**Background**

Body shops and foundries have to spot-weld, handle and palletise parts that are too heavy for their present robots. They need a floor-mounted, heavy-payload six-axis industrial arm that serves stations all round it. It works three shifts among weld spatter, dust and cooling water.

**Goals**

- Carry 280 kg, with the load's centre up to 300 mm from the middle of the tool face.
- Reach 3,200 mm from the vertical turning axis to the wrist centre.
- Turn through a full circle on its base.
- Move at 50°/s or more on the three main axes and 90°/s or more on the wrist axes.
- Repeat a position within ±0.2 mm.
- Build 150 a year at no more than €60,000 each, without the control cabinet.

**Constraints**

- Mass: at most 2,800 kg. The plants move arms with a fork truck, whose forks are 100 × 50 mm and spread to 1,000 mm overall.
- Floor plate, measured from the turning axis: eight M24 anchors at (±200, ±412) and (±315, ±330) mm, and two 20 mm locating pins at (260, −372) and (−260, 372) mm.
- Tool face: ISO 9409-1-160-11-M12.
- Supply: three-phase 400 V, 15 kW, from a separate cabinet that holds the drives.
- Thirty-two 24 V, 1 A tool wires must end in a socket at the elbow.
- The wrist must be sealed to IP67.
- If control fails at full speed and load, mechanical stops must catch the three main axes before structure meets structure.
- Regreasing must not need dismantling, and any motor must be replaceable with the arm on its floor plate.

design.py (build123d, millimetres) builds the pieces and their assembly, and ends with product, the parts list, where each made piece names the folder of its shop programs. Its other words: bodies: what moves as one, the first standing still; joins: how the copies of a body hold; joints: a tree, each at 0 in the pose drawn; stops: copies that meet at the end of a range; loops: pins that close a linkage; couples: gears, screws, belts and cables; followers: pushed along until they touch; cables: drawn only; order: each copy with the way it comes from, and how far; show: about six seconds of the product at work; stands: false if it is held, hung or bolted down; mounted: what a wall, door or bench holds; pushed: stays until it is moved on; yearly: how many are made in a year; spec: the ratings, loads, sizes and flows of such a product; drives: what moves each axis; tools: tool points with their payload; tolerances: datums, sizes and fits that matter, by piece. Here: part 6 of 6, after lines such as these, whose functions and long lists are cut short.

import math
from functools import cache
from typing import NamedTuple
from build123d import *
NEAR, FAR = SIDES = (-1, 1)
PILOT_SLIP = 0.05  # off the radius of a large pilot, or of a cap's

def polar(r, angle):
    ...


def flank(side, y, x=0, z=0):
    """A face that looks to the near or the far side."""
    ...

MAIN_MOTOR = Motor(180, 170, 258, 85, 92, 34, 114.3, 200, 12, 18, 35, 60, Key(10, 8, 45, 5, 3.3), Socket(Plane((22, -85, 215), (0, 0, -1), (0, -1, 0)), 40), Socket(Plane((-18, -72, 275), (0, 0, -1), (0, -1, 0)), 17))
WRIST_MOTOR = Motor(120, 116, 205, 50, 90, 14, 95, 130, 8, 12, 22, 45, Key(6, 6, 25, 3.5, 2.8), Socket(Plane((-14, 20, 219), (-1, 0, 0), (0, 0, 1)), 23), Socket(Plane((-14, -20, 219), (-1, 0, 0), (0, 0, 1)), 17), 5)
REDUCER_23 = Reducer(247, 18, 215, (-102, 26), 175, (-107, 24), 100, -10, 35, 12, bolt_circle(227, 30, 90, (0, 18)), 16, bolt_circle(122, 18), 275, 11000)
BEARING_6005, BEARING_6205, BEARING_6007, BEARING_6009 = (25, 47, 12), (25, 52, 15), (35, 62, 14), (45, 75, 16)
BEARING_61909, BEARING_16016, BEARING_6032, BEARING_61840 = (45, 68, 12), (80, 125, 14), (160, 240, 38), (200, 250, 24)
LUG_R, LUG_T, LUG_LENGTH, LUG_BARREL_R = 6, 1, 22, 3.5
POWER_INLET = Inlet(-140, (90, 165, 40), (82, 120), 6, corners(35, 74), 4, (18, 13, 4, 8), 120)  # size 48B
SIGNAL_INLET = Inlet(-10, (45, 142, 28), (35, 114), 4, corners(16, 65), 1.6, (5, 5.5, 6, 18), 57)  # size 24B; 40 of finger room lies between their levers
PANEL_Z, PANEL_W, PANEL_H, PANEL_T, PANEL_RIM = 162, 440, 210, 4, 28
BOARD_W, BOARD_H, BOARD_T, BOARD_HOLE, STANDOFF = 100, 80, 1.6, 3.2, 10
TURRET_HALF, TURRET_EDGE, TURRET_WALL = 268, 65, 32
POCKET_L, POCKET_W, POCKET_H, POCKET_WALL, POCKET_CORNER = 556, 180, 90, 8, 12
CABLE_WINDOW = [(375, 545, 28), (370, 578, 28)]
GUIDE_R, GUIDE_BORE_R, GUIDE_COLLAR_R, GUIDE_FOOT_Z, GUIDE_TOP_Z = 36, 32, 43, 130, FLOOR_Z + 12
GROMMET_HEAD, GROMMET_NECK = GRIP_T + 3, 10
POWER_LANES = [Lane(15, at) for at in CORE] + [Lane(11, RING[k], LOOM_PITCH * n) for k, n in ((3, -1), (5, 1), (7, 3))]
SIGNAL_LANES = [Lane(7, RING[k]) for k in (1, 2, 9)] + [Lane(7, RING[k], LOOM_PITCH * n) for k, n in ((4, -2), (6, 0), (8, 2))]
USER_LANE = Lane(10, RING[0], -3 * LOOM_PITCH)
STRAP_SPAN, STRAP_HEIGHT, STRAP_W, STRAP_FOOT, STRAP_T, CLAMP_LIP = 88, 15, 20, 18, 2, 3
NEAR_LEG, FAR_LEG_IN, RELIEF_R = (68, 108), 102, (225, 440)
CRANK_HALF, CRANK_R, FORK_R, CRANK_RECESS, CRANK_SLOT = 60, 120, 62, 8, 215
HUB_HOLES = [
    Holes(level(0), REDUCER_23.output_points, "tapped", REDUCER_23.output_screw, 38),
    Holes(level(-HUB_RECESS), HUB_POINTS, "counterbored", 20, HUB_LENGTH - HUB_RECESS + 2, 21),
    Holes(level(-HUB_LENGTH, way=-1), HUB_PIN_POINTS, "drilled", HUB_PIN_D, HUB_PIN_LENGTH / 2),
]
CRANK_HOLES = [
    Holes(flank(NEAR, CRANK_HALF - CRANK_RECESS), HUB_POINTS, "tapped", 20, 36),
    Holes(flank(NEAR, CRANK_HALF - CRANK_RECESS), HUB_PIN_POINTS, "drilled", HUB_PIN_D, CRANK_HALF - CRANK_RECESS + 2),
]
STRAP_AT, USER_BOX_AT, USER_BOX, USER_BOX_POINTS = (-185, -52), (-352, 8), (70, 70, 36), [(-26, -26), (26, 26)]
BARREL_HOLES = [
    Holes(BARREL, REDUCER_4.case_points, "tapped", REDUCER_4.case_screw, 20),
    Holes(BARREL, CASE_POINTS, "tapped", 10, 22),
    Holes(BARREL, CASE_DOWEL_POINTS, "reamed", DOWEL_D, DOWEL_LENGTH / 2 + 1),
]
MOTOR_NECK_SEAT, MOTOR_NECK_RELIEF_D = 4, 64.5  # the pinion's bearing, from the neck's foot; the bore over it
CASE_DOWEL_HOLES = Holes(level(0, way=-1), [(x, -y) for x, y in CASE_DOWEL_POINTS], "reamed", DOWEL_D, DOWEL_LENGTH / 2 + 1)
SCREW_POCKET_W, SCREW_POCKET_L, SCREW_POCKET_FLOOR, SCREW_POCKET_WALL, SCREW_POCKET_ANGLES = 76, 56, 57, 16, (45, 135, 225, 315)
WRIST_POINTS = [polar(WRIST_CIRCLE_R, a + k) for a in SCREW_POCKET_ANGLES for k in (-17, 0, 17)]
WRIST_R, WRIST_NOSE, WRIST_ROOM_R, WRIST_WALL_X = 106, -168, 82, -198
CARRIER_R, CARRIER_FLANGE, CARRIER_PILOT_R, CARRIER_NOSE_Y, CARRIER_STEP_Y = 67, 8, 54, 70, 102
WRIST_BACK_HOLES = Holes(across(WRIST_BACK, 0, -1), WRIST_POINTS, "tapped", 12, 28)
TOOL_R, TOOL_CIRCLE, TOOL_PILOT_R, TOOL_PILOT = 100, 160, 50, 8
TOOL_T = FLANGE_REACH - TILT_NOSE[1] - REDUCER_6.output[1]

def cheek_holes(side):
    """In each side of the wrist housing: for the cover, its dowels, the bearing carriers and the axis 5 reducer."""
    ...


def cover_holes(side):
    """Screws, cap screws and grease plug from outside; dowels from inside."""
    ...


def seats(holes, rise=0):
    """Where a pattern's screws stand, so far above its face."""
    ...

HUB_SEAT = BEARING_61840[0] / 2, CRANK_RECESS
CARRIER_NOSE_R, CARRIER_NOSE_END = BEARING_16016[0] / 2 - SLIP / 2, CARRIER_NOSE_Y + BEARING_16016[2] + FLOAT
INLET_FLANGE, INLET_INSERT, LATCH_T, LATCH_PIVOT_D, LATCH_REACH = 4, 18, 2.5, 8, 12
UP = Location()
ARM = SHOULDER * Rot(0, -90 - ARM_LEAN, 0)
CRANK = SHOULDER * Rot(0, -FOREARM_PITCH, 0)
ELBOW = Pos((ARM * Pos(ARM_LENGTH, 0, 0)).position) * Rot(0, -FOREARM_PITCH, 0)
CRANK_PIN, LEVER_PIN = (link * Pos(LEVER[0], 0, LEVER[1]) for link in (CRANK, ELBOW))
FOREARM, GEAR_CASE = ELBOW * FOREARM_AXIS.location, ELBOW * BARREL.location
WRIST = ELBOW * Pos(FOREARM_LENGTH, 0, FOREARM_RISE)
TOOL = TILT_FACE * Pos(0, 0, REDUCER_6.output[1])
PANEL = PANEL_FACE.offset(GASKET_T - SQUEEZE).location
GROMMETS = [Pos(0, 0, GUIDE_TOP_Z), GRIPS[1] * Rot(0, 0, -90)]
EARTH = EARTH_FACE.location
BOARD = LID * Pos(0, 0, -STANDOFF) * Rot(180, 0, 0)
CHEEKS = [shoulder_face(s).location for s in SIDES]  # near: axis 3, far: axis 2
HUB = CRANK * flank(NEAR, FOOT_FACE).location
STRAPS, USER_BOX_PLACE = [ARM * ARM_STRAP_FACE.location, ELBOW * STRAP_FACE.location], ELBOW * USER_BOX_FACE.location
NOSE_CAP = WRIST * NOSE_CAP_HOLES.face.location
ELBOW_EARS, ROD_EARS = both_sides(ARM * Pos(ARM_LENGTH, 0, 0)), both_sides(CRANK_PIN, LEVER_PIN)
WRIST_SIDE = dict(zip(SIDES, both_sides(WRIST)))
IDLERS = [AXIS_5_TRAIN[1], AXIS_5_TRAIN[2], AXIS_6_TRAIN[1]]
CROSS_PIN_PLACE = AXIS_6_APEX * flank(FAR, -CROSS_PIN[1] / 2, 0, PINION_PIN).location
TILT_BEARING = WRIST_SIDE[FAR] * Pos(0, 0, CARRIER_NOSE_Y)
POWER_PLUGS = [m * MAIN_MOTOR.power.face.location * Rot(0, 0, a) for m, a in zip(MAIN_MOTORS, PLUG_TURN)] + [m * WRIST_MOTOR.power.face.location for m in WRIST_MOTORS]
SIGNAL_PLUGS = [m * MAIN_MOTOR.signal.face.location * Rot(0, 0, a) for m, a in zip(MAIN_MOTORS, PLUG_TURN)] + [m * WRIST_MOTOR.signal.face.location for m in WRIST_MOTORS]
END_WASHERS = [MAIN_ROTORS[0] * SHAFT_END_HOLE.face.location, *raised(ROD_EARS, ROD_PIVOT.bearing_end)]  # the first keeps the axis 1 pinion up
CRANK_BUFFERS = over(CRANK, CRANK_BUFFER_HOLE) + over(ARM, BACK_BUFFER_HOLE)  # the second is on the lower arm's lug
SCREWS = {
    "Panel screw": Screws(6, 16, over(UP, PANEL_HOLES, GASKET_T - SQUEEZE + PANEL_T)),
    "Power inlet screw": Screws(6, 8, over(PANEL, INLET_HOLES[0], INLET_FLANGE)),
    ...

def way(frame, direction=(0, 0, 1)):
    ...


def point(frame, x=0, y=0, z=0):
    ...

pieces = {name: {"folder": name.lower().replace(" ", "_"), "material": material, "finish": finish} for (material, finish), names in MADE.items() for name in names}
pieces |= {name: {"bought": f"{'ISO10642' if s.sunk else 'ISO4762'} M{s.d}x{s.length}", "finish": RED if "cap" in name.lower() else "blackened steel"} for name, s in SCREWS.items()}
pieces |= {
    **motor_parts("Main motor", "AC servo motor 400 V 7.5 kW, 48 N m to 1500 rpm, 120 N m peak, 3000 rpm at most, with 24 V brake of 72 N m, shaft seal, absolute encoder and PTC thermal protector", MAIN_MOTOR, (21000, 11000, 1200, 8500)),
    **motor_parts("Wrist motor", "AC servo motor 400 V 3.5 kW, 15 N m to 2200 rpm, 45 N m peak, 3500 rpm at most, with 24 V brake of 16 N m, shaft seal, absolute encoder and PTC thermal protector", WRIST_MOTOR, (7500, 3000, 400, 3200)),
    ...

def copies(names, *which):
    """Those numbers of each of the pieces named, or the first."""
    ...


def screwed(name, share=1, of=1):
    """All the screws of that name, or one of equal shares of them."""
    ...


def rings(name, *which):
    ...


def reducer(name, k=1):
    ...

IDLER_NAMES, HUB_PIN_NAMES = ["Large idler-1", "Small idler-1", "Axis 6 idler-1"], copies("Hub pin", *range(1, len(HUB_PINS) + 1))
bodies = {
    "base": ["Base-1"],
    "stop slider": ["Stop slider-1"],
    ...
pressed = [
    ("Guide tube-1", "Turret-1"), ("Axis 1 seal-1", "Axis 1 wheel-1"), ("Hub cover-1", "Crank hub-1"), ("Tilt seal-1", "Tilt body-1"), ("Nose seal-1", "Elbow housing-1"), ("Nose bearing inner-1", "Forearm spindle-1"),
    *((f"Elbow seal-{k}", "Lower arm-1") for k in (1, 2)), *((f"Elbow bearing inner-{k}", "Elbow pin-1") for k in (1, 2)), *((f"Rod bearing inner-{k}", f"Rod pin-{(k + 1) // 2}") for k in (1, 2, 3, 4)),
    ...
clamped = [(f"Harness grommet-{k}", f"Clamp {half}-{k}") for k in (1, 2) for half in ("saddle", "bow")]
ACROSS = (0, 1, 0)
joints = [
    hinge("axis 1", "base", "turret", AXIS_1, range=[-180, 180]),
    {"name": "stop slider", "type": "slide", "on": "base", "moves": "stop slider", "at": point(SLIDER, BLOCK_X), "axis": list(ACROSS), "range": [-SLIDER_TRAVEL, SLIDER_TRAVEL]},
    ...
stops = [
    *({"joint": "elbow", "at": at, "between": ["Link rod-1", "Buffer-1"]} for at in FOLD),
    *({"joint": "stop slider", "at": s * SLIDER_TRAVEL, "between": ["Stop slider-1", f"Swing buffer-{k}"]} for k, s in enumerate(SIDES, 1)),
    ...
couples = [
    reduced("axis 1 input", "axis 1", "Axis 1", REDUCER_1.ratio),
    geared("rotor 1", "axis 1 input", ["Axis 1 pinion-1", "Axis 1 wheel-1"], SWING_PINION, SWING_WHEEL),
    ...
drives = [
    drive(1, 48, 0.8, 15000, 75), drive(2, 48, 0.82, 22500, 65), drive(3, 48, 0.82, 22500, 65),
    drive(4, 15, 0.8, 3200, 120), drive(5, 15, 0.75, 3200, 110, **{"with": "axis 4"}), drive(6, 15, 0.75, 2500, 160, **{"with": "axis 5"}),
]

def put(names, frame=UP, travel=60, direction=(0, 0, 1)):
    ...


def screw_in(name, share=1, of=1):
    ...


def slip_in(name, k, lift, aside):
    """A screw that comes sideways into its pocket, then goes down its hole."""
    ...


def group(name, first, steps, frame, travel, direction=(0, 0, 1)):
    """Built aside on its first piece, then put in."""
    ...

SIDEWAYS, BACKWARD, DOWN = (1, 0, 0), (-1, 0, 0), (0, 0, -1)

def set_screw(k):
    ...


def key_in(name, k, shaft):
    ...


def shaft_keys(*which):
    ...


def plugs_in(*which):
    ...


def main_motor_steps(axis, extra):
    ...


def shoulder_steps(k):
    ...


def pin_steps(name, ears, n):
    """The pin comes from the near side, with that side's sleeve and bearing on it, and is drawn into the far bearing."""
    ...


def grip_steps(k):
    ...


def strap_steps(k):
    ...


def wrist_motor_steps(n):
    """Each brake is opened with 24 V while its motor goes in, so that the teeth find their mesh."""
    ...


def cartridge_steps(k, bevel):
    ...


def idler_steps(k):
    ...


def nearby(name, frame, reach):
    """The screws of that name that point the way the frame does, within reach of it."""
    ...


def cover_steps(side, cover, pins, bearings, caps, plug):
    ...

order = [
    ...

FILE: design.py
    put("Earth lug-1", EARTH, 20), put("Lock washer-1", EARTH, 20), screw_in("Earth screw"), put("Panel gasket-1", PANEL),
    group("bracket", "Harness bracket-1", grip_steps(2), PANEL, 0)[0], *group("panel", "Connector panel-1", [put("@bracket", PANEL, 30, DOWN), screw_in("Bracket screw")], PANEL, 160),
    screw_in("Panel screw"), put(copies("Power inlet, Inlet"), PANEL), screw_in("Power inlet screw"), screw_in("Inlet screw"), put("Lid gasket-1", PANEL),
    *group("battery", "Battery lid-1", [put(copies("Standoff", 1, 2, 3, 4), BOARD, 20), screw_in("Standoff screw", 1, 2), put("Battery board-1", BOARD, 20), screw_in("Standoff screw", 2, 2)], PANEL, 60),
    screw_in("Lid screw"),
    put(reducer("Axis 1"), UP, 200), screw_in("Base screw"), put("Axis 1 wheel-1"), screw_in("Axis 1 wheel screw"), put("Axis 1 seal-1", UP, 20),
    put("Turret-1", UP, 150), screw_in("Turret screw"), *plugs_in(12, 13), put("Guide tube-1", UP, 260), put("Arm buffer-1", UP, 25),
    *main_motor_steps(1, [put("Axis 1 pinion-1", UP, 60, DOWN), put("End washer-1", UP, 20, DOWN), screw_in("End screw", 1, len(END_WASHERS)), set_screw(1)]), *grip_steps(1),
    put(copies("Fork pocket", 1, 2)), put(copies("Pocket bar", 1, 2), UP, POCKET_L, BACKWARD), put(screwed("Pocket screw with thread lock"), UP, POCKET_H + 40), put(copies("Eye bolt", 5, 6)),
    group("hub", "Crank hub-1", [put(rings("Crank bearing"), HUB, 60, DOWN), put(HUB_PIN_NAMES, HUB, 30, DOWN)], HUB, 0)[0],
    *group("arm", "Lower arm-1", [
        put("Buffer-1", ARM, 25), put("Crank buffer-2", CRANK_BUFFERS[1], 25), *strap_steps(1), put("Crank-1", CRANK, 400, BACKWARD), put("Crank buffer-1", CRANK_BUFFERS[0], 25),
        put("@hub", HUB, 100), screw_in("Hub screw"), put("Hub cover-1", HUB, 30),
    ], UP, 700),
    *shoulder_steps(1), *shoulder_steps(2),
    put("Elbow housing-1", ARM, 300, SIDEWAYS), *pin_steps("Elbow", ELBOW_EARS, 1), put("Link rod-1", CRANK, 140, BACKWARD), *pin_steps("Rod", ROD_EARS, 1), *pin_steps("Rod", ROD_EARS, 2),
    put(rings("Nose bearing"), FOREARM), put("Nose seal-1", FOREARM, 20), put("Forearm spindle-1", FOREARM, 330),  # a sleeve through the barrel backs the inner ring
    put(reducer("Axis 4"), GEAR_CASE, 130), screw_in("Axis 4 case screw"), screw_in("Axis 4 output screw"),
    *group("axis 4 wheel", "Axis 4 wheel-1", [put(rings("Shaft bearing"), GEAR_CASE, 30)], GEAR_CASE, 60), screw_in("Axis 4 wheel screw"),
    put("Forearm tube-1", FOREARM), screw_in("Tube screw"), put("Diamond pin-4", FOREARM, 20),
    *group("outer shaft", "Outer shaft-1", [
        put(rings("Shaft bearing", 2), FOREARM, 145), put("Shaft spacer-1", FOREARM, 125), put(rings("Shaft bearing", 3), FOREARM, 80), put("Pinion shim-1", FOREARM),
        key_in("Outer key", 2, GEAR_CASE), put("Axis 5 bevel pinion-1", FOREARM), set_screw(7), put("Shaft seal-1", FOREARM, 30),
    ], FOREARM, 1370),
    put("Support ring-1", GEAR_CASE), key_in("Outer key", 1, GEAR_CASE), put("Axis 5 wheel-1", GEAR_CASE), set_screw(5),
    *group("inner shaft", "Inner shaft-1", [
        put("Axis 6 shaft pinion-1", FOREARM, 160), put("Cross pin-1", CROSS_PIN_PLACE), put(rings("Bulkhead bearing"), GEAR_CASE, 1540), put("Pinion spacer-1", FOREARM, 110),
    ], FOREARM, 1430),
    *shaft_keys(1), put("Axis 6 wheel-1", GEAR_CASE), set_screw(6), put(copies("Dowel, Diamond pin"), GEAR_CASE, 20),
    *group("gear case", "Gear case-1", [put(rings("Case bearing"), FOREARM, 150), *plugs_in(5, 6)], GEAR_CASE, 150), screw_in("Gear case screw"),
    *(step for n in (6, 4, 5) for step in wrist_motor_steps(n)),
    *strap_steps(2), put("User box-1", USER_BOX_PLACE, 30), screw_in("Strap screw", 3, 3),
    put("Wrist housing-1", FOREARM, 400),
    *(slip_in("Wrist screw", k, SCREWS["Wrist screw"].length + 1, way(WRIST * WRIST_BACK_HOLES.face.location, (*polar(60, SCREW_POCKET_ANGLES[(k - 1) // 3]), 0))) for k in range(1, len(WRIST_POINTS) + 1)),
    put("Carrier shim-4", FOREARM, 30), put(rings("Wrist bearing", 14), FOREARM, 30), put("Shaft washer-1", FOREARM, 20), screw_in("Shaft end screw"),
    put("Carrier shim-5", FOREARM, 20), put("Nose cap-1", FOREARM, 20), put(nearby("Cap screw", NOSE_CAP, WRIST_R), FOREARM, 25), *plugs_in(7, 8),
    *group("tilt", "Tilt body-1", [put(rings("Tilt bearing"), TILT_BEARING, 40), put("Tilt seal-1", TILT_BEARING, 20), *plugs_in(14, 15)], FOREARM, 250),
    put(reducer("Axis 5"), WRIST_SIDE[NEAR], 100), screw_in("Axis 5 case screw"), screw_in("Axis 5 output screw"), put("Output gear-1", WRIST_SIDE[NEAR]),
    *(put(rings("Wrist bearing", k), shaft, 30) for k, shaft in enumerate(IDLERS, 4)),
    *cartridge_steps(1, "Axis 5 bevel wheel-1"), *cartridge_steps(2, "Axis 6 bevel wheel-1"), *cartridge_steps(3, "Axis 6 bevel pinion-1"), *idler_steps(1), *idler_steps(2), *idler_steps(3),
    *cover_steps(NEAR, "Axis 5 cover-1", 2, (7, 8, 9, 10), copies("Reducer cap, Idler cap, Bearing cap, End cap"), 9),
    *cover_steps(FAR, "Axis 6 cover-1", 3, (11, 12, 13), copies("Bearing cap", 2, 3, 4), 10),
    *group("axis 6", reducer("Axis 6"), [put("Wheel shim-1", GEAR_CASE), *shaft_keys(8, 9), put("Axis 6 bevel wheel-2", GEAR_CASE), set_screw(11)], FOREARM, 140), screw_in("Axis 6 case screw"),
    put("Tool flange-1", FOREARM), screw_in("Flange screw"),
]


def via(body, frame, at, direction):
    return [body, point(frame, *at), way(frame, Vector(direction).normalized())]


def from_base(inlet, pin, lane):
    """From an inlet's back through the bracket's grommet, under the reducer, and up the guide tube at its place in the bundle."""
    a, b = lane.bundle
    return [
        via("base", PANEL, (inlet.x + pin[0], pin[1], PANEL_T - INLET_INSERT), DOWN), *(via("base", GROMMETS[1], (a, -b, z), DOWN) for z in (GROMMET_HEAD + 2, -GROMMET_NECK)),
        via("base", UP, (-215, 62 + b, 88 - a), (1, -0.45, -0.45)), via("base", UP, (a - 75, b, 50 - a / 2), SIDEWAYS), via("base", UP, (a, b, GUIDE_FOOT_Z), (0, 0, 1)),
        *(via("turret", GROMMETS[0], (a, b, z), (0, 0, 1)) for z in (-GROMMET_NECK, GROMMET_HEAD + 2)),
    ]


def into_plug(body, plug, socket):
    return via(body, plug, tuple(socket.outlet), BACKWARD)


def to_swing_motor(plug, socket, shift):
    """Round the motor's far corner, under the crank's lug, and back into the plug."""
    lead = socket.outlet + Vector(55, 0, 0)
    return [
        via("turret", UP, (55, 40, 494 + shift), (1, 0.5, 0.2)), via("turret", UP, (250, 50, 530 + shift), (1, -0.2, 0.1)), via("turret", UP, (315, -10, 545 + shift), (0.5, -1, 0.4)),
        via("turret", plug, tuple(lead + Vector(55, 0, 55)), (0, 0, -1)), via("turret", plug, tuple(lead), BACKWARD), into_plug("turret", plug, socket),
    ]


def to_shoulder_motor(side, plug, socket, shift):
    """Round the axis 1 motor, and out through the oval window."""
    (x0, z0, _), (x1, z1, _) = CABLE_WINDOW
    x, z = (x0 + x1) / 2, (z0 + z1) / 2 + shift
    return [
        via("turret", UP, (55, 45 + 12 * side + shift / 2, 476 + shift), (1, 0.5, 0.1)), via("turret", UP, (270, 75 + 40 * side, 490 + shift), (1, 0.6 * side, 0.25)),
        via("turret", UP, (x, side * (TURRET_HALF - TURRET_WALL - 15), z), (0, side, 0.05)), via("turret", UP, (x, side * (TURRET_HALF + 5), z + 3), (0, side, 0.2)),
        via("turret", plug, tuple(socket.outlet + Vector(75, 0, 50)), (-0.7, 0, -1)), into_plug("turret", plug, socket),
    ]


LOOM_Y = (CRANK_HALF + FAR_LEG_IN) / 2


def under_strap(body, strap, shift):
    return [via(body, strap, (shift, y, STRAP_HEIGHT / 2), (0, -1, 0)) for y in (STRAP_W, -STRAP_W)]


def up_the_arm(shift):
    """A flat loom: past the crank's far side and the axis, under the strap in the arm, in a slack bow to the elbow, and under the strap on its lever."""
    return [
        via("turret", UP, (35 + shift, LOOM_Y, 560), (0.3, 0.05, 1)), via("turret", UP, (190 + shift, LOOM_Y, 780), (0.5, 0, 1)), via("lower arm", ARM, (130, LOOM_Y, -40 - shift), (1, 0, -0.6)),
        *under_strap("lower arm", STRAPS[0], shift), via("lower arm", ARM, (600, -125, -125 - shift / 2), SIDEWAYS), via("lower arm", ARM, (760, 0, -120 - shift / 2), (0.2, 1, 0)),
        via("lower arm", ARM, (840 + shift, LOOM_Y + 40, -25), (0.1, 0, 1)), via("lower arm", ARM, (925 + shift, LOOM_Y + 15, 175 - shift), (1, 0, 0.5)), *under_strap("elbow", STRAPS[1], shift),
    ]


def to_wrist_motor(n, plug, socket, shift):
    """Back under the far motor, then up behind the motors."""
    behind = {5: 0, 6: 35, 4: 60}[n]
    outlet = (ELBOW.inverse() * plug * Pos(socket.outlet)).position
    return [
        via("elbow", ELBOW, (-300, 118, 60 + shift), (-1, 0.2, 0)), via("elbow", ELBOW, (outlet.X - behind, max(outlet.Y, 150) + 55, outlet.Z - 45), (-0.3, 0, 1)),
        *([via("elbow", ELBOW, (outlet.X - behind, outlet.Y + 95, outlet.Z), (0, -1, 0))] if behind else []), into_plug("elbow", plug, socket),
    ]


def cable(d, through, finish="black rubber"):
    return {"d": d, "finish": finish, "through": through}


def motor_cable(axis, power):
    motor, k = MAIN_MOTOR if axis < 4 else WRIST_MOTOR, axis - 1
    socket, plug = (motor.power, POWER_PLUGS[k]) if power else (motor.signal, SIGNAL_PLUGS[k])
    lane = (POWER_LANES if power else SIGNAL_LANES)[k]
    route = from_base(POWER_INLET if power else SIGNAL_INLET, (8 * (-1) ** k, -44 + 16 * (k // 2)), lane)
    if axis == 1:
        route += to_swing_motor(plug, socket, 0 if power else 22)
    elif axis < 4:
        route += to_shoulder_motor(FAR if axis == 2 else NEAR, plug, socket, -10 if power else 12)
    else:
        route += up_the_arm(lane.loom) + to_wrist_motor(axis, plug, socket, lane.loom)
    return cable(lane.d, route)


# All cables that pass a joint are torsion cables, good for 360 degrees a metre
# Rails, all from the cabinet, which holds the drives, the two-channel stop circuit and the contactors:
#   3 x 400 V from drives 1 to 3, 65 A peak each: nine 70 A pins of the power inlet, 4 x 6 mm2 cable, M40 plug, main motor
#   3 x 400 V from drives 4 to 6, 24 A peak each: its nine 40 A pins, 4 x 2.5 mm2 cable, M23 plug, wrist motor
#   24 V, 1.5 A to each brake, from that drive's brake output: its twelve 10 A pins, a screened pair in the motor's cable; a stop cuts the drives and drops the brakes
#   5 V, 0.2 A and data for each encoder and winding sensor, from its drive: 48 pins of the smaller inlet, which no power plug fits, 4 pairs, M17 plug
#   3.6 V, 0.6 mA from the battery board to that inlet, where it joins the six encoder cables
#   32 user wires of 0.2 mm2, 24 V, 1 A each: from 32 more of its 108 pins to the box on the elbow
#   Earth: from the power inlet by a 10 mm2 wire to a screw of its own in the base, and by the fourth core of each motor cable to turret and elbow
cables = [motor_cable(axis, power) for axis in range(1, 7) for power in (True, False)] + [
    cable(USER_LANE.d, from_base(SIGNAL_INLET, (0, 6), USER_LANE) + up_the_arm(USER_LANE.loom) + [via("elbow", USER_BOX_PLACE, (USER_BOX[0] / 2, 0, USER_BOX[2] / 2), BACKWARD)]),
    cable(4, [via("base", BOARD, (8 - BOARD_W / 2, 0, BOARD_T + 7), (0, 0, 1)), via("base", PANEL, (30, 25, -50), BACKWARD), via("base", PANEL, (SIGNAL_INLET.x, 25, PANEL_T - INLET_INSERT), (0, 0, 1))], "red plastic"),
    cable(6, [via("base", PANEL, (POWER_INLET.x, 26, PANEL_T - INLET_INSERT), DOWN), via("base", PANEL, (-60, 26, -75), SIDEWAYS), via("base", PANEL, (10, 26, -125), (1, 0, -1)), via("base", EARTH, (LUG_LENGTH, 0, LUG_BARREL_R), BACKWARD)], "green plastic"),
]


def jig_bored(*dowel_holes):
    return {"general": "ISO 2768-mK", "features": [{"at": point(seat, z=-3), "size": "H7", "position": 0.05} for holes in dowel_holes for seat in seats(holes)]}


def pinned(holes, pilot):
    """Holes for spring pins, placed from their joint face and its pilot."""
    return {"general": "ISO 2768-mK", "datums": [point(holes.face.location, y=95), pilot], "features": [{"at": point(seat, z=-3), "size": "H12", "position": 0.1} for seat in seats(holes)]}


tolerances = {
    "Elbow housing": jig_bored(BARREL_HOLES[2]),
    "Gear case": jig_bored(CASE_DOWEL_HOLES),
    "Wrist housing": jig_bored(*(cheek_holes(side)[1] for side in SIDES)),
    "Axis 5 cover": jig_bored(cover_holes(NEAR)[3]),
    "Axis 6 cover": jig_bored(cover_holes(FAR)[3]),
    "Turret": {  # the far cheek is clocked on the near one's bore and face
        "general": "ISO 2768-mK",
        "datums": [point(CHEEKS[0], y=REDUCER_23.body_r + 10), point(CHEEKS[0], y=REDUCER_23.body_r, z=-20)],
        "features": [*({"at": point(face, y=REDUCER_23.body_r, z=-20), "size": "H7", "position": 0.1} for face in CHEEKS), {"at": point(CHEEKS[1], y=REDUCER_23.body_r + 10), "place": 0.1}],
    },
    "Motor neck": {"general": "ISO 2768-mK", "features": [{"at": point(UP, BEARING_6007[1] / 2, z=MOTOR_NECK_SEAT + BEARING_6007[2] / 2), "size": "H7"}]},
    "Bearing carrier": {"general": "ISO 2768-mK", "features": [{"at": point(UP, CARRIER_NOSE_R, z=CARRIER_NOSE_Y + BEARING_16016[2] / 2), "size": "js6"}]},  # on the size as drawn, which makes it 80 g6
    "Crank": pinned(CRANK_HOLES[1], point(flank(NEAR, CRANK_HALF - 4).location, y=HUB_SEAT[0])),
    "Crank hub": pinned(HUB_HOLES[2], point(HUB_HOLES[2].face.location, y=HUB_SEAT[0] - PILOT_SLIP, z=-4)),
}

product = {
    "name": "Six-axis parallel-link robot arm, 280 kg, 3,200 mm",
    "yearly": 150,
    "pieces": pieces,
    "bodies": bodies,
    "joins": [[a, b, "press"] for a, b in pressed] + [[a, b, "clamp"] for a, b in clamped],  # the gear rooms' fixed faces get liquid sealant, which isn't listed
    "joints": joints,
    "stops": stops,
    "followers": [{"joint": "stop slider", "between": ["Stop slider-1", "Turret-1"], "pushed": True}],
    "loops": [{"between": ["rod", "elbow"], "at": point(LEVER_PIN), "axis": list(ACROSS)}],
    "couples": couples,
    "drives": drives,
    "tools": [{"on": "Tool flange-1", "at": point(TOOL, z=TOOL_T), "payload_kg": 280}],
    "cables": cables,
    "tolerances": tolerances,
    "order": order,
    "show": [
        {"move": {"axis 1": -50, "axis 2": 75, "axis 3": 45, "axis 5": -64}, "seconds": 1.5},
        {"move": {"axis 1": -50, "axis 2": 15, "axis 3": 40, "axis 5": -69, "axis 6": 90}, "seconds": 1},
        {"move": {"axis 1": 60, "axis 2": 45, "axis 3": 15, "axis 4": 180, "axis 5": 60, "axis 6": 270}, "seconds": 2},
        {"move": {"axis 1": 0, "axis 2": 0, "axis 3": 0, "axis 4": 0, "axis 5": 0, "axis 6": 0}, "seconds": 2},
    ],
    "stands": False,
    "mounted": ["Base-1"],
    "spec": {"grams": 2450000, "volts": 400, "watts": 15000, "mates": [["Tool flange-1", f"PCD {TOOL_CIRCLE}"]]},
}
